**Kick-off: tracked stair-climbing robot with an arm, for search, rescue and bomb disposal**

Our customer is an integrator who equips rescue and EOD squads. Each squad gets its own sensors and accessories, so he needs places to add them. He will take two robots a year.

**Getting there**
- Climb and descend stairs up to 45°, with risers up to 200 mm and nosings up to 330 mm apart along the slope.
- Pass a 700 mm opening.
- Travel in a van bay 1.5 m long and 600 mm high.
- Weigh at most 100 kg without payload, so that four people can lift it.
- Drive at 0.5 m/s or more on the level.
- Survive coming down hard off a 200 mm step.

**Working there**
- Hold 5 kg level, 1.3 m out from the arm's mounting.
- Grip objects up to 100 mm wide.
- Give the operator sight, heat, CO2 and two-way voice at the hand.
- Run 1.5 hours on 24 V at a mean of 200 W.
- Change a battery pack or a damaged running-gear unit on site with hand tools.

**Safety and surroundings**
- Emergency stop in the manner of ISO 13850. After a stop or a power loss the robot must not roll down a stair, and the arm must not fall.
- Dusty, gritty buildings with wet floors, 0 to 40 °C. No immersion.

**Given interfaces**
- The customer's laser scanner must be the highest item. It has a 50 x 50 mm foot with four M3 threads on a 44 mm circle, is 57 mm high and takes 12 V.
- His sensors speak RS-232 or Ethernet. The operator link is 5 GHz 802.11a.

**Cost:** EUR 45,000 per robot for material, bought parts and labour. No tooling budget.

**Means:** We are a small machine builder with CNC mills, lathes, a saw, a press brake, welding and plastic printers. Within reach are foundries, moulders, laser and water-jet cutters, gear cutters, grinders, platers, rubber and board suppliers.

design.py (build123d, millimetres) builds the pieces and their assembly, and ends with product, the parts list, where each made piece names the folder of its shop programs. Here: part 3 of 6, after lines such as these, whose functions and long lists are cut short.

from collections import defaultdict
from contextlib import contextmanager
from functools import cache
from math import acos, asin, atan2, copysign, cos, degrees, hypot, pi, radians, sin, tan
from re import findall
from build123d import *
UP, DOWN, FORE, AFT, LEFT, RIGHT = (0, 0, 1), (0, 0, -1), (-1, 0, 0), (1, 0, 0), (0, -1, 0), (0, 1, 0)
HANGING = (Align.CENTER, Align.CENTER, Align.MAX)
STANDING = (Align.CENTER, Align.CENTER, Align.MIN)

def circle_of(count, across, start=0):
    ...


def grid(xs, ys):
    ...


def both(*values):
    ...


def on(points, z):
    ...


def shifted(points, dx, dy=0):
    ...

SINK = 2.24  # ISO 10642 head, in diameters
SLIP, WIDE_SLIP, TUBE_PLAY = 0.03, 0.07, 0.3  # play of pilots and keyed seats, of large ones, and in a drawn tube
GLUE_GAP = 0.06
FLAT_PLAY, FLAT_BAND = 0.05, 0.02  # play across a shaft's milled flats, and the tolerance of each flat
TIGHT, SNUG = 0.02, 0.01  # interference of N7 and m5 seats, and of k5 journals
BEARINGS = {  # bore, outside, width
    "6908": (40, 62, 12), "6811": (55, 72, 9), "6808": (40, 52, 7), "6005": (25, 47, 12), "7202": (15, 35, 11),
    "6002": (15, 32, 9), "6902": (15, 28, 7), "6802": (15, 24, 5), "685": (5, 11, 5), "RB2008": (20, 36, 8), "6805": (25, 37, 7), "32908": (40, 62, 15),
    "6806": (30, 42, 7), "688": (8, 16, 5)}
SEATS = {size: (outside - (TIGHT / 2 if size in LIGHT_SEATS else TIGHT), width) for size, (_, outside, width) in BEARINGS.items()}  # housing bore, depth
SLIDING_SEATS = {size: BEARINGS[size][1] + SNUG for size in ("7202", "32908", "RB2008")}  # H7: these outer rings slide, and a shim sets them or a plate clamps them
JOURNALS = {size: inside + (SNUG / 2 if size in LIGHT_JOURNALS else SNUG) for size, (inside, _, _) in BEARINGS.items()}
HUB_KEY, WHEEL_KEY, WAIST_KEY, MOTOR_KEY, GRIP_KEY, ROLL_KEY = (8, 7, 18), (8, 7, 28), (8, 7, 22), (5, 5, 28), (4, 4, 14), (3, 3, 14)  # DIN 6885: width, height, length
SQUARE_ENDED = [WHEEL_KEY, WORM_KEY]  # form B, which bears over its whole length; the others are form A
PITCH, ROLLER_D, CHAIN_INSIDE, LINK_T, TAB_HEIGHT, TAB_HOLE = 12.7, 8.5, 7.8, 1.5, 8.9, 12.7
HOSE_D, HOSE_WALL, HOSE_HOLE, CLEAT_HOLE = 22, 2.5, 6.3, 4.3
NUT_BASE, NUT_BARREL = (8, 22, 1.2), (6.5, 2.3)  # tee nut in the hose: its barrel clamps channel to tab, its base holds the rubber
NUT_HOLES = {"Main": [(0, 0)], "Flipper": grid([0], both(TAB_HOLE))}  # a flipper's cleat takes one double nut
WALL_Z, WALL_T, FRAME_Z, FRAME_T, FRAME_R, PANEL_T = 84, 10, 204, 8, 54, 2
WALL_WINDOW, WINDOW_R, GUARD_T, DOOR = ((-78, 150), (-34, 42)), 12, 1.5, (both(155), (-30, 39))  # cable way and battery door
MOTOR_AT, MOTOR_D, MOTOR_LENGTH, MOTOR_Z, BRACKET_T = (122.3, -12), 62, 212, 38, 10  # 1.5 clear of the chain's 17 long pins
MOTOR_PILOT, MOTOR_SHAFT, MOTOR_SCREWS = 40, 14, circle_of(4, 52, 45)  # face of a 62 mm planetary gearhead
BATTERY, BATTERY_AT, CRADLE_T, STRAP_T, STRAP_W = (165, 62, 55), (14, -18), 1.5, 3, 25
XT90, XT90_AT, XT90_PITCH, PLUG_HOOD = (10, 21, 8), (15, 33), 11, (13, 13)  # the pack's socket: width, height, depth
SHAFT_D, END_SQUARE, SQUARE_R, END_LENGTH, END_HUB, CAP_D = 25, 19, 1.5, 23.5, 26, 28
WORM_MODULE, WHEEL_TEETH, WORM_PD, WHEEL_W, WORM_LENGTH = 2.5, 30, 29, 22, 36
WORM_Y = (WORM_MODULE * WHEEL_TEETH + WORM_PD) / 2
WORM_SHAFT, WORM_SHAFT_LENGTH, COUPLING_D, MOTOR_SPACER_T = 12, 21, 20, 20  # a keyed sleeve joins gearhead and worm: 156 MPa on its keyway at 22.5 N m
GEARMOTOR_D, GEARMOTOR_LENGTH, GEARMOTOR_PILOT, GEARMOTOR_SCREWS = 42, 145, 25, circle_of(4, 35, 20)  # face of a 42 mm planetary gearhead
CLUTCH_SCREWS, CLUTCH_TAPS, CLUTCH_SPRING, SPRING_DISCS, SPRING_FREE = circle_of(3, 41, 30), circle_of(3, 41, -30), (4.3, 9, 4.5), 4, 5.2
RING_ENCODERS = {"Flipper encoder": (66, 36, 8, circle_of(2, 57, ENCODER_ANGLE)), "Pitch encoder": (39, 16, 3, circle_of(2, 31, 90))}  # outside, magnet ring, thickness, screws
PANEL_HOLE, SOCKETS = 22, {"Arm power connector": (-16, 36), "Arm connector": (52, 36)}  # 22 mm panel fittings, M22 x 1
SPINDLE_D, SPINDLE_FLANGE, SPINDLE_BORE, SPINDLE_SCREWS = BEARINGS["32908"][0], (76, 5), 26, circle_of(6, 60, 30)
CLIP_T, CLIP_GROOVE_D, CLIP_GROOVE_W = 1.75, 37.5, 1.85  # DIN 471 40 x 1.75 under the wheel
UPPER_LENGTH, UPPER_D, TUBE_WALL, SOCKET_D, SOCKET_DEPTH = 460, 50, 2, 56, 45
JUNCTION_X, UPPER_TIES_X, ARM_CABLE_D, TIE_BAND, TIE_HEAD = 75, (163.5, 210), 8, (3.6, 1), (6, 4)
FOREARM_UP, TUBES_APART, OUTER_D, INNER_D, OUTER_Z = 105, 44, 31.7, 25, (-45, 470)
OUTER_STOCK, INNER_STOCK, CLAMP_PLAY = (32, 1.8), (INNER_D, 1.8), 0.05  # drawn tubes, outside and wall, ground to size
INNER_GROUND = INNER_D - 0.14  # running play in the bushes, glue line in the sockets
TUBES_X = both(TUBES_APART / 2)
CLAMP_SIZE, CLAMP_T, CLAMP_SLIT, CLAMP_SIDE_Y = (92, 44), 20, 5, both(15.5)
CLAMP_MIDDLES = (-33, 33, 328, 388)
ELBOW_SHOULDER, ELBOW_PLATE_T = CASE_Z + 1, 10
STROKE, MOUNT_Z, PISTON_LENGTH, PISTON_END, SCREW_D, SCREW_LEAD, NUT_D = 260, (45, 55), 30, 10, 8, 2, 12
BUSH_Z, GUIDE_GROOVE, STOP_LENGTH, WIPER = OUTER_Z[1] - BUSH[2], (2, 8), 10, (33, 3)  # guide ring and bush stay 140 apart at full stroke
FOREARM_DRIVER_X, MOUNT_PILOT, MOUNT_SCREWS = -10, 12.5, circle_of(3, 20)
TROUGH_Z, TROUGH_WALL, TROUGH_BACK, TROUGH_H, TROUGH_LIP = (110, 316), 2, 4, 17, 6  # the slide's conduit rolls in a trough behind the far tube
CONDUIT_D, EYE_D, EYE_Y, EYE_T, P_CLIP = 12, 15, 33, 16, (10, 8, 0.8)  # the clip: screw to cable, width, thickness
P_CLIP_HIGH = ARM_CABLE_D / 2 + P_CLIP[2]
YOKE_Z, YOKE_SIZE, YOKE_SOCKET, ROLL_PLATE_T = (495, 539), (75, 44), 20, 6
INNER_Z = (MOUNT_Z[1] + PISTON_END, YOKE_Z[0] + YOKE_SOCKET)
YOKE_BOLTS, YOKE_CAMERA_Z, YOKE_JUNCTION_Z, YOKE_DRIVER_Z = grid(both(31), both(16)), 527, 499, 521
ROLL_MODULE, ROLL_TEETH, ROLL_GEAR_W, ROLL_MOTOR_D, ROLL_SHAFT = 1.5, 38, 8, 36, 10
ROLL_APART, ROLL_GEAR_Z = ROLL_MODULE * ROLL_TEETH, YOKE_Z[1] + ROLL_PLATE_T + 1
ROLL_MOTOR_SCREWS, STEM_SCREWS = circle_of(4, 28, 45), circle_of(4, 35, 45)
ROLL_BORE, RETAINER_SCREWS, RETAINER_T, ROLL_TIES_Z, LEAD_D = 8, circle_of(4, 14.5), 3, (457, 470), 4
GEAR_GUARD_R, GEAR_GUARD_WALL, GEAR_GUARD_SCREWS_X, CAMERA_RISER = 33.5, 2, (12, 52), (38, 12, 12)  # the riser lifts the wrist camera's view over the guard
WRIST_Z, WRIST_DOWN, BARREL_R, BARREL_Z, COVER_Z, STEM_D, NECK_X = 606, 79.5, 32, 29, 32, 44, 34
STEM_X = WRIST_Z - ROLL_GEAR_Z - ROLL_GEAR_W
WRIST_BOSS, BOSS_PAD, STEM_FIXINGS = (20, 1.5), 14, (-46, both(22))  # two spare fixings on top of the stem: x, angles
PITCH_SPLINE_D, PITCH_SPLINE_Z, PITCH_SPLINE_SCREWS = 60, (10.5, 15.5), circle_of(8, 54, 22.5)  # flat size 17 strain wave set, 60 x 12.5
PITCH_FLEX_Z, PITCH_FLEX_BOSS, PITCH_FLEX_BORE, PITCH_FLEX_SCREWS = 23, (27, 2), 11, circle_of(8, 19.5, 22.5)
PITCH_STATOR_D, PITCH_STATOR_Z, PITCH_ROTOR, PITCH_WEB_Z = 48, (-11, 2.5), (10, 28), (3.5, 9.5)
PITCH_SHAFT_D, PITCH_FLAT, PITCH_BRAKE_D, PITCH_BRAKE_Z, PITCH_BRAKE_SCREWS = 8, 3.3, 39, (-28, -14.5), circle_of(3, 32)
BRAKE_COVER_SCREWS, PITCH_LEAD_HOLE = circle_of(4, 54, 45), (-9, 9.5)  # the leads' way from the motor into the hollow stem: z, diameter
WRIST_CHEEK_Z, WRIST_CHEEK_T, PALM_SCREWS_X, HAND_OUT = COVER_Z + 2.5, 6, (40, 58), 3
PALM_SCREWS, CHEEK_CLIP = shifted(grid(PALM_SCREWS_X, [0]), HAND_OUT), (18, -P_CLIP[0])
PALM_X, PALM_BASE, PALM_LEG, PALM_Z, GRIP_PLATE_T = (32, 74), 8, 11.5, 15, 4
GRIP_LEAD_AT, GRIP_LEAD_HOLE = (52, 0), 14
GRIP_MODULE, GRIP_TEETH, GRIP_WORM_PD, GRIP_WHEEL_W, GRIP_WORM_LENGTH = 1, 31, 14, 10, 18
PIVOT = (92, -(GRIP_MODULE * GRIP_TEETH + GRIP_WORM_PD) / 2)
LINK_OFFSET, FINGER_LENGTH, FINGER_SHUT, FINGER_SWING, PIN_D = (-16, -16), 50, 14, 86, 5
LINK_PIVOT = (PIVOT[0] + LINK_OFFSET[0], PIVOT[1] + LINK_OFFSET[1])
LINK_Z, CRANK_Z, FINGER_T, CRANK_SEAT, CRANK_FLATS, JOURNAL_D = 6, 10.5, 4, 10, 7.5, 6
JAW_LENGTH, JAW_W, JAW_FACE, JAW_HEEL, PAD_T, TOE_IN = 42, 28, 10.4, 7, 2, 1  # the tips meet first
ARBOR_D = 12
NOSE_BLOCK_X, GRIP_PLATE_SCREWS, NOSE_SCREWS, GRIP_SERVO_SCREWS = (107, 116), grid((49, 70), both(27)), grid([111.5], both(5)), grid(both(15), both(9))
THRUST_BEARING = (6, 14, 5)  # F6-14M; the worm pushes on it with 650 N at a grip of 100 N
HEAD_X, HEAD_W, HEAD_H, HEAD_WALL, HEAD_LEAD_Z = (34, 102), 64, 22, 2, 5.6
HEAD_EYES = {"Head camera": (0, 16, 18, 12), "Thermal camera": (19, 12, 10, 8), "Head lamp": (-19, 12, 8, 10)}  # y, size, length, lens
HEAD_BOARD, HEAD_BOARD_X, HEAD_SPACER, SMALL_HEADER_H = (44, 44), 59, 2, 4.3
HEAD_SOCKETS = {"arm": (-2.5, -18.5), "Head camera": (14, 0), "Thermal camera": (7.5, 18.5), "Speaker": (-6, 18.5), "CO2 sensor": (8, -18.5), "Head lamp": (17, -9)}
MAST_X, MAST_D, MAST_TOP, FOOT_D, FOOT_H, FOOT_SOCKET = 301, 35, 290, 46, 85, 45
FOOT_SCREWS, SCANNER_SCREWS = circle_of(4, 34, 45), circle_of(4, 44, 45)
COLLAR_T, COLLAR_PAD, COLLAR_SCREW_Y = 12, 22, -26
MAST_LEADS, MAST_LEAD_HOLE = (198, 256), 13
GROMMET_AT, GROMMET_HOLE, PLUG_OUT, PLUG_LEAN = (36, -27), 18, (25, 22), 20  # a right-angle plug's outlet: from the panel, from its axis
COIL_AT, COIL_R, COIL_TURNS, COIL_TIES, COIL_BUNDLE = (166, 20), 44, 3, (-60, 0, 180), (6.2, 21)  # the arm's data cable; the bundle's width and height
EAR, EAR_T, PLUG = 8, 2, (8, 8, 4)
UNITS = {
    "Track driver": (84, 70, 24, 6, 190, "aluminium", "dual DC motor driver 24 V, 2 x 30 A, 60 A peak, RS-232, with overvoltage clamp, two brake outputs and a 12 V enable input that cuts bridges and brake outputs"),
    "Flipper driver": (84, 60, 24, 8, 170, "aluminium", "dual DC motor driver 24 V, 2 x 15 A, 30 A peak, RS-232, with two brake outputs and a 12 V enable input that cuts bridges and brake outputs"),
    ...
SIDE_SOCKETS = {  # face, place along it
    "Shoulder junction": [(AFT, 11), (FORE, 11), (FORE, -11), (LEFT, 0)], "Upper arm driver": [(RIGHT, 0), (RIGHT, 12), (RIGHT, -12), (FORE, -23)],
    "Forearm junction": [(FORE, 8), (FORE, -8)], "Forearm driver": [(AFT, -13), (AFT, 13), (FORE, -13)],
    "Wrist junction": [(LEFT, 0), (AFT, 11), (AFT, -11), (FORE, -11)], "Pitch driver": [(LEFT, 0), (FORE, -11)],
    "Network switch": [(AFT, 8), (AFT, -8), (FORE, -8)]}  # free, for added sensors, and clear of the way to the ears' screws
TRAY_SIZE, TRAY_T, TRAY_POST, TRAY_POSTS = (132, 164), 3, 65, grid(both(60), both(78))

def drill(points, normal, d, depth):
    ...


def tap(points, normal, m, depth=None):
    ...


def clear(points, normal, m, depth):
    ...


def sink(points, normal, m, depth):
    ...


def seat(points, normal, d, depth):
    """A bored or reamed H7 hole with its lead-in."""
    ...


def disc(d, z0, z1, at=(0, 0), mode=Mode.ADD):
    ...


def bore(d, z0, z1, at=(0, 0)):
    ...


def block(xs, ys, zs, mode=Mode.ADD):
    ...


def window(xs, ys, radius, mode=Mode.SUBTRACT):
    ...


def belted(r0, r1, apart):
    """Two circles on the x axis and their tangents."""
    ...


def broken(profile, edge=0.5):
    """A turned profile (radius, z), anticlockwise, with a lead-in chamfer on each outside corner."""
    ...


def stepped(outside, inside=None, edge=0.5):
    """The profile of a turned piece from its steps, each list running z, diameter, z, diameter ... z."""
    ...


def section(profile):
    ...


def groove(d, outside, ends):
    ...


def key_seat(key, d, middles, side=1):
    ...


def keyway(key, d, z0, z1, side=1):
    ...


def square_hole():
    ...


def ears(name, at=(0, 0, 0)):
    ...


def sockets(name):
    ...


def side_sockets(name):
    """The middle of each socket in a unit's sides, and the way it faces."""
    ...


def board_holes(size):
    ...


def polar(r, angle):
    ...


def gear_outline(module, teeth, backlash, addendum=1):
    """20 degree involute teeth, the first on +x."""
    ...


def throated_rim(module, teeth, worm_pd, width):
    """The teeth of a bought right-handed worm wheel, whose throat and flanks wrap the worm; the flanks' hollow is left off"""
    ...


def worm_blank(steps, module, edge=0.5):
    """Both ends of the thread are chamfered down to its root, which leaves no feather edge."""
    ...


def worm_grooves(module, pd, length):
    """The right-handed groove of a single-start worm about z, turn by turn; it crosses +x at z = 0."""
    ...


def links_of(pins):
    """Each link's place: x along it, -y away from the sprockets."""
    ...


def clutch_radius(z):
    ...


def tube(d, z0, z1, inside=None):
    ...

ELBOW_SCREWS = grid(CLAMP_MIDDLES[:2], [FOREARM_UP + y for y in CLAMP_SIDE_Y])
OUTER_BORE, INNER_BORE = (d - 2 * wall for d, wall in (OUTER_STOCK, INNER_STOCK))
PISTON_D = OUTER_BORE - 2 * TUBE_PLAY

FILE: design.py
SLIDE_STOP = stepped([-STOP_LENGTH, PISTON_D, 0], [-STOP_LENGTH, INNER_D, 0], 0.3)
SLIDE_PISTON = stepped([0, PISTON_D, PISTON_LENGTH], [0, NUT_D + GLUE_GAP, PISTON_END, INNER_D, PISTON_LENGTH], 0.3)
SLIDE_MOUNT = stepped([MOUNT_Z[0], OUTER_BORE - TUBE_PLAY, MOUNT_Z[1]], [MOUNT_Z[0], MOUNT_PILOT, MOUNT_Z[1]])
MOUNT_MIDDLE, YOKE_PIN_Z = sum(MOUNT_Z) / 2, YOKE_Z[0] + YOKE_SOCKET / 2
REST_T = FOREARM_UP - WORM_Y - CLAMP_SIZE[1] / 2 - UPPER_D / 2


def make_elbow_cheek():
    half, top = CLAMP_MIDDLES[1] + CLAMP_T / 2, FOREARM_UP + CLAMP_SIZE[1] / 2
    with BuildPart() as cheek:
        with BuildSketch(Plane.XY.offset(END_HUB - ELBOW_PLATE_T)) as outline:
            with BuildLine():
                Polyline((0, -26), (50, -26), (top - 48, -half), (top, -half), (top, half), (top - 48, half), (50, 26), (0, 26))
                ThreePointArc((0, 26), (-26, 0), (0, -26))
            make_face()
            fillet([v for v in outline.vertices() if v.X > 1], 9)
            with Locations((FOREARM_UP - 8, 0)):
                Circle(9, mode=Mode.SUBTRACT)
            window((30, 70), both(12), 9)
        extrude(amount=ELBOW_PLATE_T)
        disc(40, 0, END_HUB)
        seat([(0, 0, 0)], DOWN, END_SQUARE - 0.2, END_HUB)
        square_hole()
        sink([(y, x, END_HUB) for x, y in ELBOW_SCREWS], UP, 5, ELBOW_PLATE_T)
    return cheek.part


def make_tube_clamp():
    half_w, half_h = CLAMP_SIZE[0] / 2, CLAMP_SIZE[1] / 2
    with BuildPart() as clamp:
        with BuildSketch():
            RectangleRounded(*CLAMP_SIZE, 2)
            Rectangle(TUBES_APART, CLAMP_SLIT, mode=Mode.SUBTRACT)
            with Locations(*grid(TUBES_X, [0])):
                Circle(OUTER_D / 2 - 0.5, mode=Mode.SUBTRACT)
        extrude(amount=CLAMP_T / 2, both=True)
        seat(on(grid(TUBES_X, [0]), CLAMP_T / 2), UP, OUTER_D + CLAMP_PLAY, CLAMP_T)
        clear([(0, half_h, 0)], RIGHT, 5, half_h)
        drill([(0, half_h, 0)], RIGHT, 9.5, 5)
        tap([(0, -half_h, 0)], LEFT, 5, half_h)
        tap([(x, half_h, 0) for x in both(FOREARM_DRIVER_X)], RIGHT, 3, 7)
        for s in (-1, 1):
            tap([(s * half_w, y, 0) for y in CLAMP_SIDE_Y], (s, 0, 0), 5, 12)
    return clamp.part


def make_forearm_rest():
    with BuildPart() as rest:
        with BuildSketch():
            RectangleRounded(30, CLAMP_T - 2, 3)
        extrude(amount=REST_T)
    return rest.part


TROUGH_X, TROUGH_FLOOR = -CLAMP_SIZE[0] / 2, TROUGH_WALL - CLAMP_SIZE[1] / 2 - 1
SLIDE_JUNCTION_AT = (TROUGH_X - TROUGH_BACK - 0.5 - UNITS["Forearm junction"][1] / 2, sum(CLAMP_MIDDLES[2:]) / 2, 90)  # x, z, heading
CONDUIT_X, FIXED_RUN_X = (SLIDE_JUNCTION_AT[0] + along for _, along in SIDE_SOCKETS["Forearm junction"])
TROUGH_SCREWS = [(TROUGH_X - TROUGH_BACK, y, z) for y, z in grid(CLAMP_SIDE_Y, CLAMP_MIDDLES[2:])[1:]]  # the conduit passes over the fourth place


def make_cable_trough():
    """The conduit's lower run lies in its open lane and the upper run slides in its eye; the fixed leads are pushed in under the lips of the narrow lane."""
    low, top, lane = TROUGH_FLOOR - TROUGH_WALL, TROUGH_FLOOR + TROUGH_H, ARM_CABLE_D / 2 + 0.25
    outside, end = FIXED_RUN_X - lane - TROUGH_WALL, CLAMP_MIDDLES[3] + EYE_T / 2
    with BuildPart() as trough:
        block((outside, TROUGH_X), (low, TROUGH_FLOOR), (TROUGH_Z[0], end))
        block((TROUGH_X - TROUGH_WALL, TROUGH_X), (low, TROUGH_FLOOR + TROUGH_LIP), TROUGH_Z)
        for s in (-1, 1):
            block((FIXED_RUN_X + s * lane, FIXED_RUN_X + s * (lane + TROUGH_WALL)), (low, top), TROUGH_Z)
            block((FIXED_RUN_X + s * lane, FIXED_RUN_X + s * (lane - TROUGH_WALL)), (top - TROUGH_WALL, top), TROUGH_Z)
        block((TROUGH_X - TROUGH_BACK, TROUGH_X), (low, EYE_Y), (TROUGH_Z[1] - CLAMP_T, end))
        with BuildSketch(Plane.YZ.offset(TROUGH_X)):
            window((-8, 2 * EYE_Y), (CLAMP_MIDDLES[2] + EYE_T / 2, end - EYE_T), 8, Mode.ADD)
            window((top, 2 * EYE_Y), (TROUGH_Z[1] - 2 * CLAMP_T, CLAMP_MIDDLES[2] - EYE_T / 2), 8, Mode.ADD)
            window((CLAMP_SIZE[1] / 2, 2 * EYE_Y), (TROUGH_Z[1] - CLAMP_T, SLIDE_JUNCTION_AT[1]), 1, Mode.ADD)
        extrude(amount=-TROUGH_BACK, mode=Mode.SUBTRACT)
        with BuildSketch(Plane.XY.offset(end)):
            window((TROUGH_X - TROUGH_BACK, TUBES_X[0]), (CLAMP_SIZE[1] / 2 + 0.5, EYE_Y), 1, Mode.ADD)
            with Locations((TUBES_X[0], EYE_Y)):
                Circle(EYE_D / 2 + 2.5)
                Circle(EYE_D / 2, mode=Mode.SUBTRACT)
        extrude(amount=-EYE_T)
        chamfer([edge for edge in trough.edges().filter_by(GeomType.CIRCLE) if abs(edge.radius - EYE_D / 2) < 0.01], 1.2)
        clear(TROUGH_SCREWS, FORE, 5, TROUGH_BACK)
        clear([(x, TROUGH_FLOOR, z) for x, z in ears("Forearm junction", SLIDE_JUNCTION_AT)], RIGHT, 3, TROUGH_WALL)
    return trough.part


def make_outer_tube():
    with BuildPart() as outer:
        tube(OUTER_D, *OUTER_Z, OUTER_BORE)
        for x, y in circle_of(2, OUTER_D, 90):
            clear([(x, y, MOUNT_MIDDLE)], (x, y, 0), 3, 4)
    return outer.part


def make_inner_tube():
    with BuildPart() as inner:
        tube(INNER_GROUND, *INNER_Z, INNER_BORE)
        clear([(0, INNER_GROUND / 2, YOKE_PIN_Z)], RIGHT, 4, 4)
    return inner.part


def make_slide_stop():
    with BuildPart() as collar:
        revolve(section(SLIDE_STOP), Axis.Z)
    return collar.part


def make_slide_piston():
    with BuildPart() as piston:
        revolve(section(SLIDE_PISTON), Axis.Z)
        groove(INNER_D, PISTON_D, GUIDE_GROOVE)
    return piston.part


def make_slide_mount():
    with BuildPart() as mount:
        revolve(section(SLIDE_MOUNT), Axis.Z)
        sink(on(MOUNT_SCREWS, MOUNT_Z[1]), UP, 3, MOUNT_Z[1] - MOUNT_Z[0])
        tap([(0, OUTER_BORE / 2, MOUNT_MIDDLE)], RIGHT, 3, OUTER_BORE)
    return mount.part


# ---- Wrist
ROLL_SEAT = YOKE_Z[1] - BEARINGS["RB2008"][2]

YOKE_FACE = YOKE_Z[1] - 0.15  # the roll bearing's split outer ring stands proud, so that the roll plate clamps it
ROLL_TIP_D, ROLL_GEAR_END, STEM_PILOT = ROLL_MODULE * (ROLL_TEETH + 2), ROLL_GEAR_Z + ROLL_GEAR_W, 28
ROLL_HUB_Z = (ROLL_SEAT + 0.3, ROLL_GEAR_END + 2)
ROLL_GEAR = stepped([ROLL_HUB_Z[0], JOURNALS["RB2008"], YOKE_Z[1], 24, ROLL_GEAR_Z, ROLL_TIP_D, ROLL_GEAR_END, STEM_PILOT - SLIP, ROLL_HUB_Z[1]],
                    [ROLL_HUB_Z[0], ROLL_BORE, ROLL_GEAR_Z + 3, STEM_PILOT - 4, ROLL_HUB_Z[1]], 0.3)
ROLL_RETAINER = stepped([-RETAINER_T, 25, 0], [-RETAINER_T, ROLL_BORE, 0])
LINER_BORE, LINER_RIM, LINER_SLIT, LINER_LENGTH = 7.2, 8.8, (1.2, 9), ROLL_GEAR_Z + 3 - ROLL_SEAT + RETAINER_T  # keeps the leads off the turning bore and its edges
PINION_HUB, PINION_END = 22, ROLL_GEAR_END + 8
PINION_BORE = [ROLL_GEAR_Z, ROLL_SHAFT, PINION_END]
ROLL_PINION = stepped([ROLL_GEAR_Z, ROLL_TIP_D, ROLL_GEAR_END, PINION_HUB, PINION_END], PINION_BORE, 0.3)
ROLL_KEY_Z = (ROLL_GEAR_Z + PINION_END) / 2 - YOKE_Z[1]
PINION_HOLES, PINION_SCREW_Z = circle_of(5, 36, 90), ROLL_GEAR_END + 4
OUTPUT_SEAT, OUTPUT_END = COVER_Z - BEARINGS["6806"][2], WRIST_CHEEK_Z + WRIST_CHEEK_T - 2.2
GEAR_COVER = stepped([PITCH_SPLINE_Z[1], PITCH_SPLINE_D - SLIP, BARREL_Z + 0.2, 2 * BARREL_R, COVER_Z], [PITCH_SPLINE_Z[1], 46, OUTPUT_SEAT - 1.5, 38, OUTPUT_SEAT, SEATS["6806"][0], COVER_Z], 0.3)
BRAKE_COVER = stepped([-WRIST_CHEEK_Z - WRIST_CHEEK_T, JOURNALS["6802"], -WRIST_CHEEK_Z, 17.5, -COVER_Z, 2 * BARREL_R, -BARREL_Z, PITCH_STATOR_D - SLIP, PITCH_BRAKE_Z[0]], edge=0.3)
PITCH_HUB = stepped([PITCH_FLEX_Z - PITCH_FLEX_BOSS[1], PITCH_FLEX_BORE - SNUG, PITCH_FLEX_Z, PITCH_FLEX_BOSS[0], OUTPUT_SEAT, JOURNALS["6806"], COVER_Z, 33.5, WRIST_CHEEK_Z, SHAFT_D - 0.06, OUTPUT_END], edge=0.3)
PITCH_ENDS = (PITCH_BRAKE_Z[0] - BEARINGS["685"][2], PITCH_SPLINE_Z[1])
PITCH_FLATS = ((PITCH_BRAKE_Z[0], PITCH_BRAKE_Z[1] - 1), (PITCH_ENDS[1], PITCH_SPLINE_Z[0]))  # for the brake's hub and the wave generator: open end, wall
PITCH_SHAFT = stepped([PITCH_ENDS[0], JOURNALS["685"], PITCH_BRAKE_Z[0], 6.5, PITCH_BRAKE_Z[0] + 1, PITCH_SHAFT_D - SLIP, PITCH_STATOR_Z[0], PITCH_ROTOR[0] - SLIP,
                       PITCH_WEB_Z[0], JOURNALS["688"], PITCH_WEB_Z[1], PITCH_SHAFT_D - SLIP, PITCH_ENDS[1]], edge=0.3)


def make_wrist_yoke():
    top = YOKE_SIZE[1] / 2
    with BuildPart() as yoke:
        with BuildSketch(Plane.XY.offset(YOKE_Z[0])):
            RectangleRounded(*YOKE_SIZE, 5)
        extrude(amount=YOKE_FACE - YOKE_Z[0])
        seat(on(grid(TUBES_X, [0]), YOKE_Z[0]), DOWN, INNER_D, YOKE_SOCKET)  # bonded with the slide run in, so the tubes keep their own spacing
        bore(30, ROLL_SEAT - 13, YOKE_FACE)
        drill([(0, 0, YOKE_Z[0])], DOWN, 14, ROLL_SEAT - YOKE_Z[0])  # the pitch motor's leads twist here
        seat([(0, 0, YOKE_FACE)], UP, SLIDING_SEATS["RB2008"], YOKE_FACE - ROLL_SEAT)
        clear(on(YOKE_BOLTS, YOKE_Z[0]), DOWN, 4, YOKE_FACE - YOKE_Z[0])
        tap([(x, top, YOKE_PIN_Z) for x in TUBES_X], RIGHT, 4, top - INNER_D / 2 + 1)
        for name, s, z in (("Wrist junction", 1, YOKE_JUNCTION_Z), ("Wrist camera", 1, YOKE_CAMERA_Z), ("Pitch driver", -1, YOKE_DRIVER_Z)):
            tap([(x, s * top, z) for x, _ in ears(name)], (0, s, 0), 3, 7)
    return yoke.part


def make_roll_plate():
    with BuildPart() as plate:
        with BuildSketch():
            window((-YOKE_SIZE[0] / 2, ROLL_APART), both(YOKE_SIZE[1] / 2), 5, Mode.ADD)
            with Locations((ROLL_APART - 22, 0)):
                SlotCenterToCenter(44, YOKE_SIZE[1])
        extrude(amount=ROLL_PLATE_T)
        bore(30, 0, ROLL_PLATE_T)
        seat([(ROLL_APART, 0, 0)], DOWN, 18, ROLL_PLATE_T)
        tap(on(YOKE_BOLTS, 0), DOWN, 4, ROLL_PLATE_T)
        sink(on(shifted(ROLL_MOTOR_SCREWS, ROLL_APART), ROLL_PLATE_T), UP, 3, ROLL_PLATE_T)
        for s in (-1, 1):
            tap([(x, s * YOKE_SIZE[1] / 2, ROLL_PLATE_T / 2) for x in GEAR_GUARD_SCREWS_X], (0, s, 0), 3)
    return plate.part


def guard_screws(side):
    return [(x, side * GEAR_GUARD_R, YOKE_Z[1] + ROLL_PLATE_T / 2) for x in GEAR_GUARD_SCREWS_X]


def gear_guard(side):
    """Half of the shell round both wrist gears; it goes on from the side, past stem and pinion."""
    r, edge, back, plate, front = GEAR_GUARD_R, YOKE_SIZE[1] / 2, YOKE_Z[1], YOKE_Z[1] + ROLL_PLATE_T, ROLL_GEAR_END + 1
    inside, end = r - GEAR_GUARD_WALL, front + 1.5
    with BuildPart() as guard:
        extrude(Pos(0, 0, back) * belted(r, r, ROLL_APART), amount=end - back, dir=UP)
        extrude(Pos(0, 0, plate) * belted(inside, inside, ROLL_APART), amount=front - plate, dir=UP, mode=Mode.SUBTRACT)
        extrude(Pos(-r, 0, back) * belted(edge, edge, r + ROLL_APART + 0.3), amount=plate + 0.2 - back, dir=UP, mode=Mode.SUBTRACT)  # the roll plate's place
        bore(STEM_D + 4, front, end)
        bore(PINION_HUB + 2, front, end, (ROLL_APART, 0))
        clear(guard_screws(side), (0, side, 0), 3, r - edge)
        block((-r - 1, ROLL_APART + r + 1), (side * 0.1, -side * (r + 1)), (back, end), Mode.SUBTRACT)
    return guard.part


def make_upper_gear_guard():
    return gear_guard(1)


def make_lower_gear_guard():
    return gear_guard(-1)


def make_camera_riser():
    long, wide, high = CAMERA_RISER
    with BuildPart() as riser:
        block(both(long / 2), both(wide / 2), (0, high))
        clear(on(ears("Wrist camera"), high), UP, 3, high)
    return riser.part


def make_roll_gear():
    with BuildPart() as gear:
        extrude(Pos(0, 0, ROLL_GEAR_Z) * gear_outline(ROLL_MODULE, ROLL_TEETH, 0.1), amount=ROLL_GEAR_W)
        bore(STEM_PILOT - 4, ROLL_GEAR_Z, ROLL_GEAR_END)
        revolve(section([(min(r, STEM_D / 2), z) for r, z in ROLL_GEAR]), Axis.Z)
        tap(on(RETAINER_SCREWS, ROLL_HUB_Z[0]), DOWN, 3, 8)
        sink(on(STEM_SCREWS, ROLL_GEAR_Z), DOWN, 4, ROLL_GEAR_W)
    return gear.part


def make_roll_retainer():
    with BuildPart() as retainer:
        revolve(section(ROLL_RETAINER), Axis.Z)
        clear(on(RETAINER_SCREWS, -RETAINER_T), DOWN, 3, RETAINER_T)
    return retainer.part


def make_roll_pinion():
    with BuildPart() as pinion:
        extrude(Pos(0, 0, ROLL_GEAR_Z) * gear_outline(ROLL_MODULE, ROLL_TEETH, 0.1), amount=ROLL_GEAR_W)
        bore(PINION_HUB - 2, ROLL_GEAR_Z, ROLL_GEAR_END)
        revolve(section(stepped([ROLL_GEAR_Z, PINION_HUB, PINION_END], PINION_BORE, 0.3)), Axis.Z)
        drill(on(PINION_HOLES, ROLL_GEAR_END), UP, 10, ROLL_GEAR_W)
        keyway(ROLL_KEY, ROLL_SHAFT, ROLL_GEAR_Z, PINION_END)
        tap([(0, -PINION_HUB / 2, PINION_SCREW_Z)], LEFT, 4, 7)
    return pinion.part


def boss_pad(high=0):
    """The flat-topped band round the barrel's front, which the boss stands on."""
    slope = 2 * atan2(BOSS_PAD, BARREL_R)
    foot, top = polar(BARREL_R, slope), (BARREL_R + high, BOSS_PAD - high / tan(slope))
    with BuildPart() as pad:
        with BuildSketch():
            Polygon((foot[0], -foot[1]), (top[0], -top[1]), top, foot, align=None)
        extrude(amount=WRIST_BOSS[0] / 2 + 0.5, both=True)
    return pad.part


STEM_SCREW_PLACES = [((STEM_FIXINGS[0], *polar(-STEM_D / 2, radians(a))), (0, *polar(-1, radians(a)))) for a in STEM_FIXINGS[1]]  # point, normal


def make_wrist_housing():
    """The barrel has no outlet: its leads leave through the stem, out of the hand's sweep."""
    with BuildPart() as housing:
        with BuildSketch() as outline:
            Circle(BARREL_R)
            Polygon((-NECK_X, -STEM_D / 2 - 1), (0, -STEM_D / 2 - 1), (0, STEM_D / 2 + 1), (-NECK_X, STEM_D / 2 + 1), align=None)
            fillet([v for v in outline.vertices() if -NECK_X + 1 < v.X < -1], 9)
        extrude(amount=BARREL_Z, both=True)
        with Locations(Plane((-NECK_X, 0, 0), z_dir=FORE)):
            Cylinder(STEM_D / 2, STEM_X - NECK_X, align=STANDING)
        add(boss_pad())
        with Locations(Plane((BARREL_R, 0, 0), z_dir=AFT)):
            Cylinder(WRIST_BOSS[0] / 2, WRIST_BOSS[1], align=STANDING)
        drill([(0, 0, PITCH_SPLINE_Z[0])], UP, 46, PITCH_SPLINE_Z[0] - PITCH_WEB_Z[1])
        drill([(0, 0, PITCH_WEB_Z[1])], UP, 13, PITCH_WEB_Z[1] - PITCH_WEB_Z[0])
        drill([(0, 0, PITCH_STATOR_Z[1])], DOWN, PITCH_STATOR_D - 4, PITCH_WEB_Z[0] - PITCH_STATOR_Z[1])
        seat([(0, 0, BARREL_Z)], UP, PITCH_SPLINE_D, BARREL_Z - PITCH_SPLINE_Z[0])
        seat([(0, 0, -BARREL_Z)], DOWN, PITCH_STATOR_D, BARREL_Z + PITCH_STATOR_Z[1])
        seat([(0, 0, PITCH_WEB_Z[0])], DOWN, *SEATS["688"])
        tap(on(PITCH_SPLINE_SCREWS, PITCH_SPLINE_Z[0]), UP, 3, 9.5)
        tap(on(BRAKE_COVER_SCREWS, -BARREL_Z), DOWN, 3)
        seat([(-STEM_X, 0, 0)], FORE, STEM_PILOT, STEM_X - BARREL_R)
        drill([(-BARREL_R, 0, PITCH_LEAD_HOLE[0])], FORE, PITCH_LEAD_HOLE[1], BARREL_R - PITCH_STATOR_D / 2 + 1)
        tap([(-STEM_X, y, z) for y, z in STEM_SCREWS], FORE, 4)
        for at, normal in STEM_SCREW_PLACES:
            tap([at], normal, 3, (STEM_D - STEM_PILOT) / 2 + 0.5)
    return housing.part


def make_gear_cover():
    with BuildPart() as cover:
        revolve(section(GEAR_COVER), Axis.Z)
        clear(on(PITCH_SPLINE_SCREWS, COVER_Z), UP, 3, COVER_Z - PITCH_SPLINE_Z[1])
    return cover.part


def make_brake_cover():
    with BuildPart() as cover:
        revolve(section(BRAKE_COVER), Axis.Z)
        seat([(0, 0, PITCH_BRAKE_Z[0])], UP, *SEATS["685"])
        drill([(0, 0, PITCH_BRAKE_Z[0])], UP, 8.5, BEARINGS["685"][2] + 0.6)
        clear(on(BRAKE_COVER_SCREWS, -COVER_Z), DOWN, 3, COVER_Z - BARREL_Z)
        sink(on(PITCH_BRAKE_SCREWS, -COVER_Z), DOWN, 3, COVER_Z + PITCH_BRAKE_Z[0])
    return cover.part


def make_pitch_hub():
    with BuildPart() as hub:
        revolve(section(PITCH_HUB), Axis.Z)
        with BuildSketch(Plane.XY.offset(WRIST_CHEEK_Z)):
            Circle(SHAFT_D)
            Rectangle(END_SQUARE - FLAT_PLAY, END_SQUARE - FLAT_PLAY, mode=Mode.SUBTRACT)
        extrude(amount=WRIST_CHEEK_T, mode=Mode.SUBTRACT)
        tap(on(PITCH_FLEX_SCREWS, PITCH_FLEX_Z), DOWN, 4, 7.5)
        tap([(0, 0, OUTPUT_END)], UP, 6, 12.5)
    return hub.part


def make_pitch_shaft():
    with BuildPart() as shaft:
        revolve(section(PITCH_SHAFT), Axis.Z)
        for ends in PITCH_FLATS:
            block((PITCH_FLAT, PITCH_SHAFT_D), both(PITCH_SHAFT_D), ends, Mode.SUBTRACT)
    return shaft.part


def wrist_cheek_outline():
    with BuildSketch() as outline:
        add(belted(20, PALM_Z - 2, PALM_SCREWS[1][0] - 4))
    return outline.sketch


def make_drive_cheek():
    with BuildPart() as cheek:
        extrude(wrist_cheek_outline(), amount=WRIST_CHEEK_T)
        seat([(0, 0, 0)], DOWN, END_SQUARE - 0.2, WRIST_CHEEK_T)
        square_hole()
        sink(on(PALM_SCREWS, WRIST_CHEEK_T), UP, 4, WRIST_CHEEK_T)
    return cheek.part


def make_idler_cheek():
    with BuildPart() as cheek:
        extrude(wrist_cheek_outline(), amount=WRIST_CHEEK_T)
        bore(21, 0, WRIST_CHEEK_T)
        seat([(0, 0, 0)], DOWN, *SEATS["6802"])
        sink(on(PALM_SCREWS, WRIST_CHEEK_T), UP, 4, WRIST_CHEEK_T)
        tap([(*CHEEK_CLIP, WRIST_CHEEK_T)], UP, 3, WRIST_CHEEK_T)
    return cheek.part


# ---- Gripper
GRIP_WORM_Z = (PALM_X[1] + 1 - PIVOT[0], NOSE_BLOCK_X[1] - PIVOT[0])
THRUST_Z, NOSE_BEARING_Z = NOSE_BLOCK_X[0] - PIVOT[0] - THRUST_BEARING[2], GRIP_WORM_Z[1] - BEARINGS["685"][2]
GRIP_SCREW_Z, GRIP_SHAFT = GRIP_WORM_Z[0] + 3.5, 5
GRIPPER_WORM = worm_blank([GRIP_WORM_Z[0], 11, -GRIP_WORM_LENGTH / 2, GRIP_WORM_PD + 2 * GRIP_MODULE, GRIP_WORM_LENGTH / 2, 11,
                           THRUST_Z, THRUST_BEARING[0] - SNUG, NOSE_BEARING_Z - 1, JOURNALS["685"], GRIP_WORM_Z[1]], GRIP_MODULE, 0.3)
SEAT_END, JOURNAL_END = PALM_Z - 0.2, PALM_Z + GRIP_PLATE_T
GRIPPER_ARBOR = stepped([-JOURNAL_END, JOURNAL_D - 0.04, -SEAT_END, CRANK_SEAT - SLIP, -CRANK_Z, ARBOR_D + 1, -GRIP_WHEEL_W / 2, ARBOR_D + TIGHT, CRANK_Z, CRANK_SEAT - SLIP, SEAT_END, JOURNAL_D - 0.04, JOURNAL_END], edge=0.3)
GRIP_PIVOTS, LINK_PIVOTS = grid([PIVOT[0]], both(PIVOT[1])), grid([LINK_PIVOT[0]], both(LINK_PIVOT[1]))
HEAD_MODULES = {"CO2 sensor": ((38, 58), both(16), 9), "Speaker": ((60, 80), both(15), 6)}  # x, y, height
GRILLE_SCREWS = {"CO2 sensor": grid([44], both(12)), "Speaker": grid([76], both(12))}
HEAD_ROOF, HEAD_LEAD_X = HEAD_H - HEAD_WALL, HEAD_BOARD_X + HEAD_SOCKETS["arm"][0]


def make_palm():
    inside = WRIST_CHEEK_Z - PALM_LEG
    with BuildPart() as palm:
        with BuildSketch() as outline:
            Polygon(*[(PALM_X[i], s * WRIST_CHEEK_Z) for i, s in ((0, -1), (1, -1), (1, 1), (0, 1))], align=None)
            chamfer(outline.vertices().group_by(Axis.X)[-1], 2.5)  # clear of the finger links' heels
            window((0, PALM_X[1] - PALM_BASE), both(inside), 4.5)
        extrude(amount=PALM_Z, both=True)
        drill([(PALM_X[1], 0, 0)], AFT, 13, PALM_BASE)
        sink([(PALM_X[1], y, z) for y, z in GRIP_SERVO_SCREWS], AFT, 3, PALM_BASE)
        for s in (-1, 1):
            tap(on(GRIP_PLATE_SCREWS, s * PALM_Z), (0, 0, s), 3)
            tap([(x, s * WRIST_CHEEK_Z, 0) for x in PALM_SCREWS_X], (0, s, 0), 4, PALM_LEG)
    return palm.part


def make_gripper_plate():
    with BuildPart() as plate:
        with BuildSketch():
            window((PALM_X[0] + 2, 88), both(WRIST_CHEEK_Z), 3, Mode.ADD)
            window((88 - 6, NOSE_BLOCK_X[1] + 1), both(12), 4, Mode.ADD)
            with Locations(*shifted(grid([0], both(-PIVOT[1] + 3)), PIVOT[0] - 6)):
                Circle(22)  # guards over the worm wheels
        extrude(amount=GRIP_PLATE_T)
        seat(on(GRIP_PIVOTS, GRIP_PLATE_T), UP, JOURNAL_D, GRIP_PLATE_T)
        seat(on(LINK_PIVOTS, GRIP_PLATE_T), UP, PIN_D + SLIP, GRIP_PLATE_T)
        tap(on(shifted(board_holes(HEAD_BOARD), HEAD_BOARD_X), GRIP_PLATE_T), UP, 3, GRIP_PLATE_T)
        drill([(*GRIP_LEAD_AT, GRIP_PLATE_T)], UP, GRIP_LEAD_HOLE, GRIP_PLATE_T)
        clear(on(GRIP_PLATE_SCREWS + NOSE_SCREWS, GRIP_PLATE_T), UP, 3, GRIP_PLATE_T)
    return plate.part


def make_nose_block():
    with BuildPart() as nose:
        block(NOSE_BLOCK_X, both(8.5), both(PALM_Z))
        seat([(NOSE_BLOCK_X[1], 0, 0)], AFT, *SEATS["685"])
        drill([(NOSE_BLOCK_X[1], 0, 0)], AFT, 8.5, BEARINGS["685"][2] + 0.6)
        drill([(NOSE_BLOCK_X[1], 0, 0)], AFT, 6.5, NOSE_BLOCK_X[1] - NOSE_BLOCK_X[0])
        for s in (-1, 1):
            tap(on(NOSE_SCREWS, s * PALM_Z), (0, 0, s), 3)
    return nose.part


def make_gripper_worm():
    with BuildPart() as worm:
        revolve(section(GRIPPER_WORM), Axis.Z)
        for groove in worm_grooves(GRIP_MODULE, GRIP_WORM_PD, GRIP_WORM_LENGTH):
            add(groove, mode=Mode.SUBTRACT)
        seat([(0, 0, GRIP_WORM_Z[0])], DOWN, GRIP_SHAFT, 10)
        tap([(0, 5.5, GRIP_SCREW_Z)], RIGHT, 3, 3.6)
    return worm.part


def make_gripper_arbor():
    with BuildPart() as arbor:
        revolve(section(GRIPPER_ARBOR), Axis.Z)
        key_seat(GRIP_KEY, ARBOR_D, [0])
        for side in (-1, 1):
            for end in (-1, 1):
                block(both(CRANK_SEAT), (side * (CRANK_FLATS - FLAT_PLAY) / 2, side * CRANK_SEAT), (end * CRANK_Z, end * SEAT_END), Mode.SUBTRACT)
    return arbor.part


def make_finger_crank():
    with BuildPart() as crank:
        with BuildSketch():
            add(belted(8.5, 5.5, FINGER_LENGTH))
            RectangleRounded(CRANK_SEAT, CRANK_FLATS, 1.6, mode=Mode.SUBTRACT)  # takes the arbor's two flats
        extrude(amount=FINGER_T)
        seat([(FINGER_LENGTH, 0, FINGER_T)], UP, PIN_D - TIGHT, FINGER_T)
    return crank.part


def make_finger_link():
    with BuildPart() as link:
        with BuildSketch():
            with Locations((FINGER_LENGTH / 2, 0)):
                SlotCenterToCenter(FINGER_LENGTH, 10)
        extrude(amount=FINGER_T)
        seat(on(grid((0, FINGER_LENGTH), [0]), FINGER_T), UP, PIN_D - TIGHT, FINGER_T)
    return link.part


def make_jaw():
    tip = JAW_FACE - PAD_T
    heel = tip - (JAW_LENGTH - JAW_HEEL) * tan(radians(TOE_IN))
    with BuildPart() as jaw:
        extrude(Rot(0, 0, degrees(atan2(LINK_OFFSET[1], LINK_OFFSET[0]))) * belted(7, 6, hypot(*LINK_OFFSET)), amount=LINK_Z - 0.3, both=True)
        with BuildSketch():
            Circle(6)
            Polygon((0, -6), (JAW_HEEL, -8), (JAW_HEEL, heel), (0, 6), align=None)
        extrude(amount=CRANK_Z - 0.3, both=True)
        with BuildSketch():
            Polygon((JAW_HEEL, -8), (JAW_HEEL + 8, -8), (JAW_LENGTH, tip - 7), (JAW_LENGTH, tip), (JAW_HEEL, heel), align=None)
        extrude(amount=JAW_W / 2, both=True)
        for at, z in (((0, 0), CRANK_Z - 0.3), (LINK_OFFSET, LINK_Z - 0.3)):
            seat([(*at, z)], UP, PIN_D + SLIP, 2 * z)
    return jaw.part


def make_jaw_pad():
    with BuildPart() as pad:
        with BuildSketch():
            window((JAW_HEEL - JAW_LENGTH, 0), both(JAW_W / 2), 1, Mode.ADD)
            with Locations(((JAW_HEEL - JAW_LENGTH) / 2, 0)), GridLocations(6, 0, 4, 1):
                SlotOverall(JAW_W - 6, 2, rotation=90, mode=Mode.SUBTRACT)  # slotted face
        extrude(amount=PAD_T)
    return pad.part


def make_search_head():
    with BuildPart() as head:
        with BuildSketch():
            window(HEAD_X, both(HEAD_W / 2), 4, Mode.ADD)
        extrude(amount=HEAD_H)
        chamfer(head.edges().group_by(Axis.Z)[-1], 1.5)
        with BuildSketch():
            window((HEAD_X[0] + HEAD_WALL, HEAD_X[1] - HEAD_WALL), both(HEAD_W / 2 - HEAD_WALL), 2, Mode.ADD)
        extrude(amount=HEAD_ROOF, mode=Mode.SUBTRACT)
        for at in GRIP_PLATE_SCREWS:
            disc(8, 0, HEAD_ROOF, at)
        clear(on(GRIP_PLATE_SCREWS, HEAD_H), UP, 3, HEAD_H)
        drill(on(GRIP_PLATE_SCREWS, HEAD_H), UP, 6, 2)
        for y, size, length, lens in HEAD_EYES.values():
            drill([(HEAD_X[1], y, HEAD_ROOF - size / 2)], AFT, lens + 0.4, HEAD_WALL)
        with BuildSketch(Plane.XY.offset(HEAD_ROOF)):
            with Locations(Pos(60, 0) * Rot(0, 0, 45)):
                for k in range(-3, 4):
                    with Locations((4 * k, 0)):
                        SlotOverall(32 - 7 * abs(k), 2, rotation=90)  # grille over the speaker and the gas sensor
        extrude(amount=HEAD_WALL, mode=Mode.SUBTRACT)
        clear(on(sum(GRILLE_SCREWS.values(), []), HEAD_H), UP, 3, HEAD_WALL)
        drill([(HEAD_LEAD_X, -HEAD_W / 2, HEAD_LEAD_Z)], LEFT, 6, HEAD_WALL)
    return head.part


# ---- Mast
MAST_FOOT = stepped([0, FOOT_D, FOOT_H], [0, 20, FOOT_H - FOOT_SOCKET, MAST_D + TUBE_PLAY, FOOT_H])
MAST_CAP_T, FOOT_SET_Z, COLLAR_R = 5, (FOOT_H - 33, FOOT_H - 12), 21.5
MAST_CAP = stepped([-14, MAST_D - 2 * TUBE_WALL - TUBE_PLAY, 0, 55, MAST_CAP_T], [-14, 20, MAST_CAP_T])


def make_mast_foot():
    with BuildPart() as foot:
        revolve(section(MAST_FOOT), Axis.Z)
        tap(on(FOOT_SCREWS, 0), DOWN, 4)
        tap([(0, -FOOT_D / 2, z) for z in FOOT_SET_Z], LEFT, 5, 8)
    return foot.part


def make_mast_tube():
    with BuildPart() as mast:
        tube(MAST_D, FOOT_H - FOOT_SOCKET, MAST_TOP)
        drill([(0, MAST_D / 2, z) for z in MAST_LEADS], RIGHT, MAST_LEAD_HOLE, 5)
    return mast.part


def make_mast_cap():
    with BuildPart() as cap:
        revolve(section(MAST_CAP), Axis.Z)
        sink(on(SCANNER_SCREWS, 0), DOWN, 3, MAST_CAP_T)
    return cap.part


def make_mast_collar():
    lug = 9
    with BuildPart() as collar:
        with BuildSketch() as outline:
            Circle(COLLAR_R)
            Polygon((0, -19), (COLLAR_PAD, -19), (COLLAR_PAD, 19), (0, 19), align=None)
            Polygon((-lug, COLLAR_SCREW_Y - 6), (lug, COLLAR_SCREW_Y - 6), (lug, 0), (-lug, 0), align=None)
            fillet([v for v in outline.vertices() if abs(hypot(v.X, v.Y) - COLLAR_R) < 0.01 and (v.Y > 0 or v.X < 0)], 2)
            Circle(MAST_D / 2, mode=Mode.SUBTRACT)
            Polygon((-2, -40), (2, -40), (2, 0), (-2, 0), align=None, mode=Mode.SUBTRACT)
        extrude(amount=COLLAR_T)
        clear([(-lug, COLLAR_SCREW_Y, COLLAR_T / 2)], FORE, 4, lug - 2)
        tap([(lug, COLLAR_SCREW_Y, COLLAR_T / 2)], AFT, 4, lug)
        tap([(COLLAR_PAD, y, COLLAR_T / 2) for y, _ in ears("Rear camera")], AFT, 3)
    return collar.part


# ---- Bought parts
SCREW_KINDS = {"cap": ("Cap screw", "ISO4762"), "sunk": ("Countersunk screw", "ISO10642"), "button": ("Button screw", "ISO7380"), "set": ("Set screw", "ISO4026"), "hex": ("Tension screw", "ISO4017")}


def make_screw(kind, m, length):
    head_d = {"cap": {3: 5.5, 4: 7, 5: 8.5, 6: 10}.get(m), "button": {3: 5.7, 4: 7.6, 5: 9.5, 6: 10.5}.get(m), "sunk": SINK * m}.get(kind)
    high = {"cap": m, "button": 0.55 * m, "hex": 0.7 * m}.get(kind, 0)
    socket = {"cap": 0.8 * m, "set": m / 2}.get(kind, 0.63 * m)
    with BuildPart() as screw:
        disc(m, -length, 0)
        if kind == "cap":
            disc(head_d, 0, high)
        elif kind == "button":
            revolve(section([(0, 0), (head_d / 2, 0), (head_d / 2, 0.15 * high), (0.41 * head_d, 0.65 * high), (0.23 * head_d, high), (0, high)]), Axis.Z)
        elif kind == "sunk":
            Cone(m / 2, head_d / 2, (head_d - m) / 2, align=HANGING)
        with BuildSketch(Plane.XY.offset(high)):
            RegularPolygon(0.8 * m if kind == "hex" else socket / 2, 6, major_radius=False)
        extrude(amount=-high if kind == "hex" else -0.42 * m, mode=Mode.ADD if kind == "hex" else Mode.SUBTRACT)
    return screw.part


def make_cleat_nut(kind):
    wide, long, thick = NUT_BASE
    with BuildPart() as nut:
        with Locations((0, 0, NUT_BARREL[1])):
            Box(wide, long + 2 * NUT_HOLES[kind][-1][1], thick, align=STANDING)
        for at in NUT_HOLES[kind]:
            disc(NUT_BARREL[0], 0, NUT_BARREL[1], at)
        tap(on(NUT_HOLES[kind], 0), DOWN, 4)
    return nut.part


def make_nut(m, across, high, collar=0):
    with BuildPart() as nut:
        with BuildSketch():
            RegularPolygon(across / 2, 6, major_radius=False)
        extrude(amount=high)
        if collar:
            with Locations((0, 0, high)):
                Cone(0.47 * across, 0.4 * across, collar, align=STANDING)
        bore(m, 0, high + collar)
    return nut.part


def make_worm_wheel(shaft, key, hub_z):
    """It slides on two keys, and the bearings hold it endwise."""
    with BuildPart() as wheel:
        throated_rim(WORM_MODULE, WHEEL_TEETH, WORM_PD, WHEEL_W)
        disc(shaft + 13, *both(hub_z - 0.5))
        disc(shaft + 6, *both(hub_z))
        bore(shaft + WIDE_SLIP - SLIP, *both(hub_z))
        for s in (-1, 1):
            keyway(key, shaft, *both(hub_z), s)
    return wheel.part


def make_flipper_wheel():
    """Its two cone seats bear on the clutch."""
    with BuildPart() as wheel:
        throated_rim(WORM_MODULE, WHEEL_TEETH, WORM_PD, WHEEL_W)
        revolve(section([(0, -WHEEL_W), (clutch_radius(WHEEL_W), -WHEEL_W), (clutch_radius(0), 0), (clutch_radius(WHEEL_W), WHEEL_W), (0, WHEEL_W)]), Axis.Z, mode=Mode.SUBTRACT)
    return wheel.part


def make_ring_encoder(name):
    outside, magnet, thick, holes = RING_ENCODERS[name]
    with BuildPart() as encoder:
        disc(outside, 0, thick)
        bore(magnet + 1, 0, thick)
        sink(on(holes, thick), UP, 3, thick)
    return encoder.part


def make_encoder_ring(name, shaft):
    return make_ring(shaft, RING_ENCODERS[name][1], RING_ENCODERS[name][2])


def make_cable_tie(d, lead):
    """Drawn tight round a tube or motor and the lead that lies against it on +x; its head is on +y."""
    (wide, thick), (head, high), apart = TIE_BAND, TIE_HEAD, (d + lead) / 2
    with BuildPart() as tie:
        extrude(belted(d / 2 + thick, lead / 2 + thick, apart), amount=wide / 2, both=True)
        block(both(head / 2), (0, d / 2 + high), both(head / 2))
        extrude(belted(d / 2, lead / 2, apart), amount=head, both=True, mode=Mode.SUBTRACT)
    return tie.part


def make_coil_tie(bundle=COIL_BUNDLE):
    (wide, thick), (head, high), (across, tall) = TIE_BAND, TIE_HEAD, bundle
    with BuildPart() as tie:
        with BuildSketch(Plane.XZ), Locations((0, tall / 2 + thick)):
            SlotOverall(tall + 2 * thick, across + 2 * thick, rotation=90)
            SlotOverall(tall, across, rotation=90, mode=Mode.SUBTRACT)
        extrude(amount=wide / 2, both=True)
        block(both(head / 2), both(head / 2), (tall + 1.2 * thick, tall + thick + high))
        block(both(head), both(head), (0, 0.8 * thick))
    return tie.part


def make_p_clip():
    """Its foot lies on z = 0 round the screw, and the cable runs along y."""
    reach, wide, thick = P_CLIP
    with BuildPart() as clip:
        with BuildSketch(Plane.XZ):
            Polygon((-3, 0), (reach, 0), (reach, 2 * thick), (-3, 2 * thick), align=None)
            with Locations((reach, P_CLIP_HIGH)):
                Circle(P_CLIP_HIGH)
                Circle(ARM_CABLE_D / 2, mode=Mode.SUBTRACT)
        extrude(amount=wide / 2, both=True)
        clear([(0, 0, 2 * thick)], UP, 3, 2 * thick)
    return clip.part


def make_gripper_wheel():
    with BuildPart() as wheel:
        throated_rim(GRIP_MODULE, GRIP_TEETH, GRIP_WORM_PD, GRIP_WHEEL_W)
        bore(ARBOR_D, *both(GRIP_WHEEL_W))
        keyway(GRIP_KEY, ARBOR_D, *both(GRIP_WHEEL_W))
    return wheel.part


def make_edge_guard():
    with BuildPart() as guard:
        for reach, z, mode in ((3, -GUARD_T, Mode.ADD), (0, 0, Mode.ADD), (3, WALL_T, Mode.ADD), (-GUARD_T, -GUARD_T, Mode.SUBTRACT)):
            with BuildSketch(Plane.XY.offset(z)):
                window(*[(low - reach, high + reach) for low, high in WALL_WINDOW], WINDOW_R + reach, Mode.ADD)
            extrude(amount=GUARD_T if reach > 0 else WALL_T - 2 * z, mode=mode)
    return guard.part


def make_ring(inside, outside, length, edge=0.3):
    with BuildPart() as ring:
        revolve(section(stepped([0, outside, length], [0, inside, length], edge)), Axis.Z)
    return ring.part


def make_race(size, outer):
    inside, outside, width = BEARINGS[size]
    split = inside + 0.32 * (outside - inside)
    return make_ring(split + 0.5, outside, width) if outer else make_ring(inside, split, width)


def make_angular_race(outer):
    """A ring of a 7202, the inner with the balls; the outer ring's shoulder is at z = 0."""
    inside, outside, width = BEARINGS["7202"]
    cup, cone = [(12.5, 0), (outside / 2, 0), (outside / 2, width), (15, width), (15, 7.9), (12.5, 5.4)], [(inside / 2, 0), (11, 0), (11, 4), (14, 7), (14, width), (inside / 2, width)]
    with BuildPart() as ring:
        revolve(section(broken(cup if outer else cone, 0.3)), Axis.Z)
    return ring.part


def make_taper_race(outer):
    """The cup of a 32908, or its cone with the rollers; the cone's back is at z = 0."""
    inside, outside, width = BEARINGS["32908"]
    cup, cone = [(28.5, 3), (outside / 2, 3), (outside / 2, width), (25.5, width)], [(inside / 2, 0), (24, 0), (28.48, 3), (25.73, width - 1), (23, width), (inside / 2, width)]
    with BuildPart() as ring:
        revolve(section(broken(cup if outer else cone, 0.3)), Axis.Z)
    return ring.part


def make_thrust_race(housing):
    """The housing washer of a thrust ball bearing, or its shaft washer with the cage."""
    inside, outside, high = THRUST_BEARING
    return make_turned([high - 1.4, outside, high], [high - 1.4, inside + 0.2, high]) if housing else make_ring(inside, outside - 0.2, high - 1.5)


def make_circlip():
    with BuildPart() as clip:
        with BuildSketch():
            with Locations((-0.8, 0)):
                Circle(CLIP_GROOVE_D / 2 + 3.6)
            window((CLIP_GROOVE_D / 2 - 2, CLIP_GROOVE_D / 2 + 6), both(6.5), 1, Mode.ADD)
            Circle(CLIP_GROOVE_D / 2, mode=Mode.SUBTRACT)
            window((0, SPINDLE_D), both(1), 0.5)
            with Locations(*grid([CLIP_GROOVE_D / 2 + 3], both(3.7))):
                Circle(1.25, mode=Mode.SUBTRACT)
        extrude(amount=-CLIP_T)
    return clip.part


def make_clutch_spring():
    inside, outside, high = CLUTCH_SPRING
    step = high / SPRING_DISCS
    with BuildPart() as stack:
        revolve(section(stepped([0, outside, high], [0, inside, high], 0.1)), Axis.Z)
        for k in range(2, SPRING_DISCS, 2):
            revolve(section([(inside / 2 + 0.5, k * step), (outside / 2, k * step - 0.15), (outside / 2, k * step + 0.15)]), Axis.Z, mode=Mode.SUBTRACT)
    return stack.part


def make_dowel(d, length):
    return make_ring(0, d, length, 0.5)


def make_key(key):
    with BuildPart() as bar:
        with BuildSketch(Plane.YZ):
            if key in SQUARE_ENDED:
                Rectangle(key[0], key[2])
            else:
                SlotOverall(key[2], key[0], rotation=90)
        extrude(amount=key[1])
    return bar.part


def make_chain(pins, tabs=()):
    """Roller chain; tabs: the sides (+1, -1 along z) on which each outer link carries a bent tab."""
    inner_z, outer_z = CHAIN_INSIDE / 2, CHAIN_INSIDE / 2 + LINK_T
    with BuildPart() as inner:
        with BuildSketch(Plane.XY.offset(inner_z), Plane.XY.offset(-outer_z)):
            SlotCenterToCenter(PITCH, 11.6)
        extrude(amount=LINK_T)
        with Locations(*grid(both(PITCH / 2), [0])):
            Cylinder(ROLLER_D / 2, CHAIN_INSIDE)
    with BuildPart() as outer:
        with BuildSketch(Plane.XY.offset(outer_z), Plane.XY.offset(-outer_z - LINK_T)):
            SlotCenterToCenter(PITCH, 10.4)
        extrude(amount=LINK_T)
        for s in tabs:
            block(both(5.5), (-TAB_HEIGHT, 0), (s * outer_z, s * (outer_z + LINK_T)))
            block(both(5.5), (-TAB_HEIGHT, LINK_T - TAB_HEIGHT), (s * outer_z, s * (TAB_HOLE + 5)))
            drill([(0, -TAB_HEIGHT, s * TAB_HOLE)], LEFT, CLEAT_HOLE, LINK_T)
    with BuildPart() as chain:
        add([at * (inner.part if k % 2 else outer.part) for k, at in enumerate(links_of(pins))], clean=False)
    return chain.part

GEARMOTORS = {  # gearhead diameter and length, motor diameter, length in all, pilot, face holes and their thread, shaft
    "Track motor": (MOTOR_D, 72, 57, MOTOR_LENGTH, MOTOR_PILOT, MOTOR_SCREWS, 5, MOTOR_SHAFT),
    "Worm motor": (GEARMOTOR_D, 52, 40, GEARMOTOR_LENGTH, GEARMOTOR_PILOT, GEARMOTOR_SCREWS, 4, WORM_SHAFT),
    "Flipper motor": (GEARMOTOR_D, 52, 40, GEARMOTOR_LENGTH, GEARMOTOR_PILOT, GEARMOTOR_SCREWS, 4, WORM_SHAFT),
    "Roll motor": (ROLL_MOTOR_D, 48, 33, 122, 18, ROLL_MOTOR_SCREWS, 3, ROLL_SHAFT),
    "Slide motor": (26, 24, 25, 68, MOUNT_PILOT, MOUNT_SCREWS, 3, SCREW_D)}
SHAFT_SUNK, PILOT_H = 8, 2


def make_gearmotor(name):
    gear_d, gear_length, motor_d, length, pilot, holes, m, shaft = GEARMOTORS[name]
    with BuildPart() as motor:
        revolve(section(stepped([-length, motor_d - 6, 14 - length, motor_d, -gear_length, gear_d, 0, pilot - 0.05, PILOT_H], [-length, 0, -SHAFT_SUNK, shaft + 0.2, PILOT_H])), Axis.Z)
        tap(on(holes, 0), UP, m)
    return motor.part


def make_motor_shaft(d, length, flat=0, key=None, key_at=0):
    with BuildPart() as shaft:
        revolve(section(stepped([0.2 - SHAFT_SUNK, d - 0.02, length])), Axis.Z)
        if flat:
            block((d / 2 - 0.5, d), both(d), (length - flat, length), Mode.SUBTRACT)
        if key:
            key_seat(key, d, [key_at])
    return shaft.part


def make_unit(name):
    length, width, high = UNITS[name][:3]
    with BuildPart() as unit:
        with BuildSketch():
            RectangleRounded(length, width, 2)
        extrude(amount=high)
        block(both(length / 2 + EAR), both(min(width / 2 - 3, 8)), (0, EAR_T))
        clear(on(ears(name), EAR_T), UP, 3, EAR_T)
        for x, y in sockets(name):
            with Locations((x, y, high)):
                Box(*PLUG, align=STANDING)
        for at, way in side_sockets(name):
            with Locations(Plane(at, x_dir=UP, z_dir=way)):
                Box(*PLUG, align=STANDING)
        if name in ("Front camera", "Rear camera"):
            disc(14, high, high + high // 3 + 1)
        elif name == "Wrist camera":
            with Locations(Plane((0, width / 2, high / 2), z_dir=RIGHT)):
                Cylinder(7, 7, align=STANDING)
        elif "driver" in name:
            with Locations((0, -7, high)), GridLocations(0, 7, 1, width // 7 - 3):
                Box(length - 10, 4, 12, mode=Mode.SUBTRACT)
    return unit.part


def make_box(xs, ys, zs):
    with BuildPart() as box:
        block(xs, ys, zs)
    return box.part


def make_battery():
    with BuildPart() as battery:
        Box(*BATTERY, align=STANDING)
        fillet(battery.edges(), 3)
        with Locations(Plane((BATTERY[0] / 2, *XT90_AT), x_dir=RIGHT, z_dir=AFT)):
            Box(*XT90, align=HANGING, mode=Mode.SUBTRACT)
    return battery.part


def make_battery_plug():
    with BuildPart() as plug:
        Box(*XT90, align=HANGING)
        block((-XT90[0] / 2 - 1, PLUG_HOOD[0]), both(XT90[1] / 2 + 1), (0, PLUG_HOOD[1]))
    return plug.part


def make_post():
    with BuildPart() as post:
        with BuildSketch():
            RegularPolygon(3.5, 6, major_radius=False)
        extrude(amount=TRAY_POST)
        tap([(0, 0, 0)], DOWN, 4)
        tap([(0, 0, TRAY_POST)], UP, 4)
    return post.part


NECK, PANEL_NUT_T = 12, 4
FITTINGS = {"Stop button": [-38, 20, -NECK, PANEL_HOLE, 0, 29, 8, 18, 18, 36, 28, 30, 32], "Isolator": [-30, 20, -NECK, PANEL_HOLE, 0, 30, 16],
            "Antenna": [-24, 8, -NECK, PANEL_HOLE, 0, 27, 12, 17, 60, 13, 200], "Arm connector": [-20, 20, -NECK, PANEL_HOLE, 0, 28, 4, 23, 16, 20, 34],
            "Reset button": [-20, 20, -NECK, PANEL_HOLE, 0, 26, 2, 17, 3]}
FITTINGS["Arm power connector"] = FITTINGS["Arm connector"]


def make_fitting(name):
    """A part with an M22 x 1 neck, the panel's face at z = 0."""
    with BuildPart() as fitting:
        revolve(section(stepped(FITTINGS[name], edge=1)), Axis.Z)
        if name == "Isolator":
            block(both(12), both(4), (16, 38))
        elif name in SOCKETS:
            with Locations(Plane((0, 0, PLUG_OUT[0]), z_dir=LEFT)):
                Cylinder(7, PLUG_OUT[1], align=STANDING)
    return fitting.part


def make_turned(outside, inside=None):
    with BuildPart() as part:
        revolve(section(stepped(outside, inside, 0.3)), Axis.Z)
    return part.part
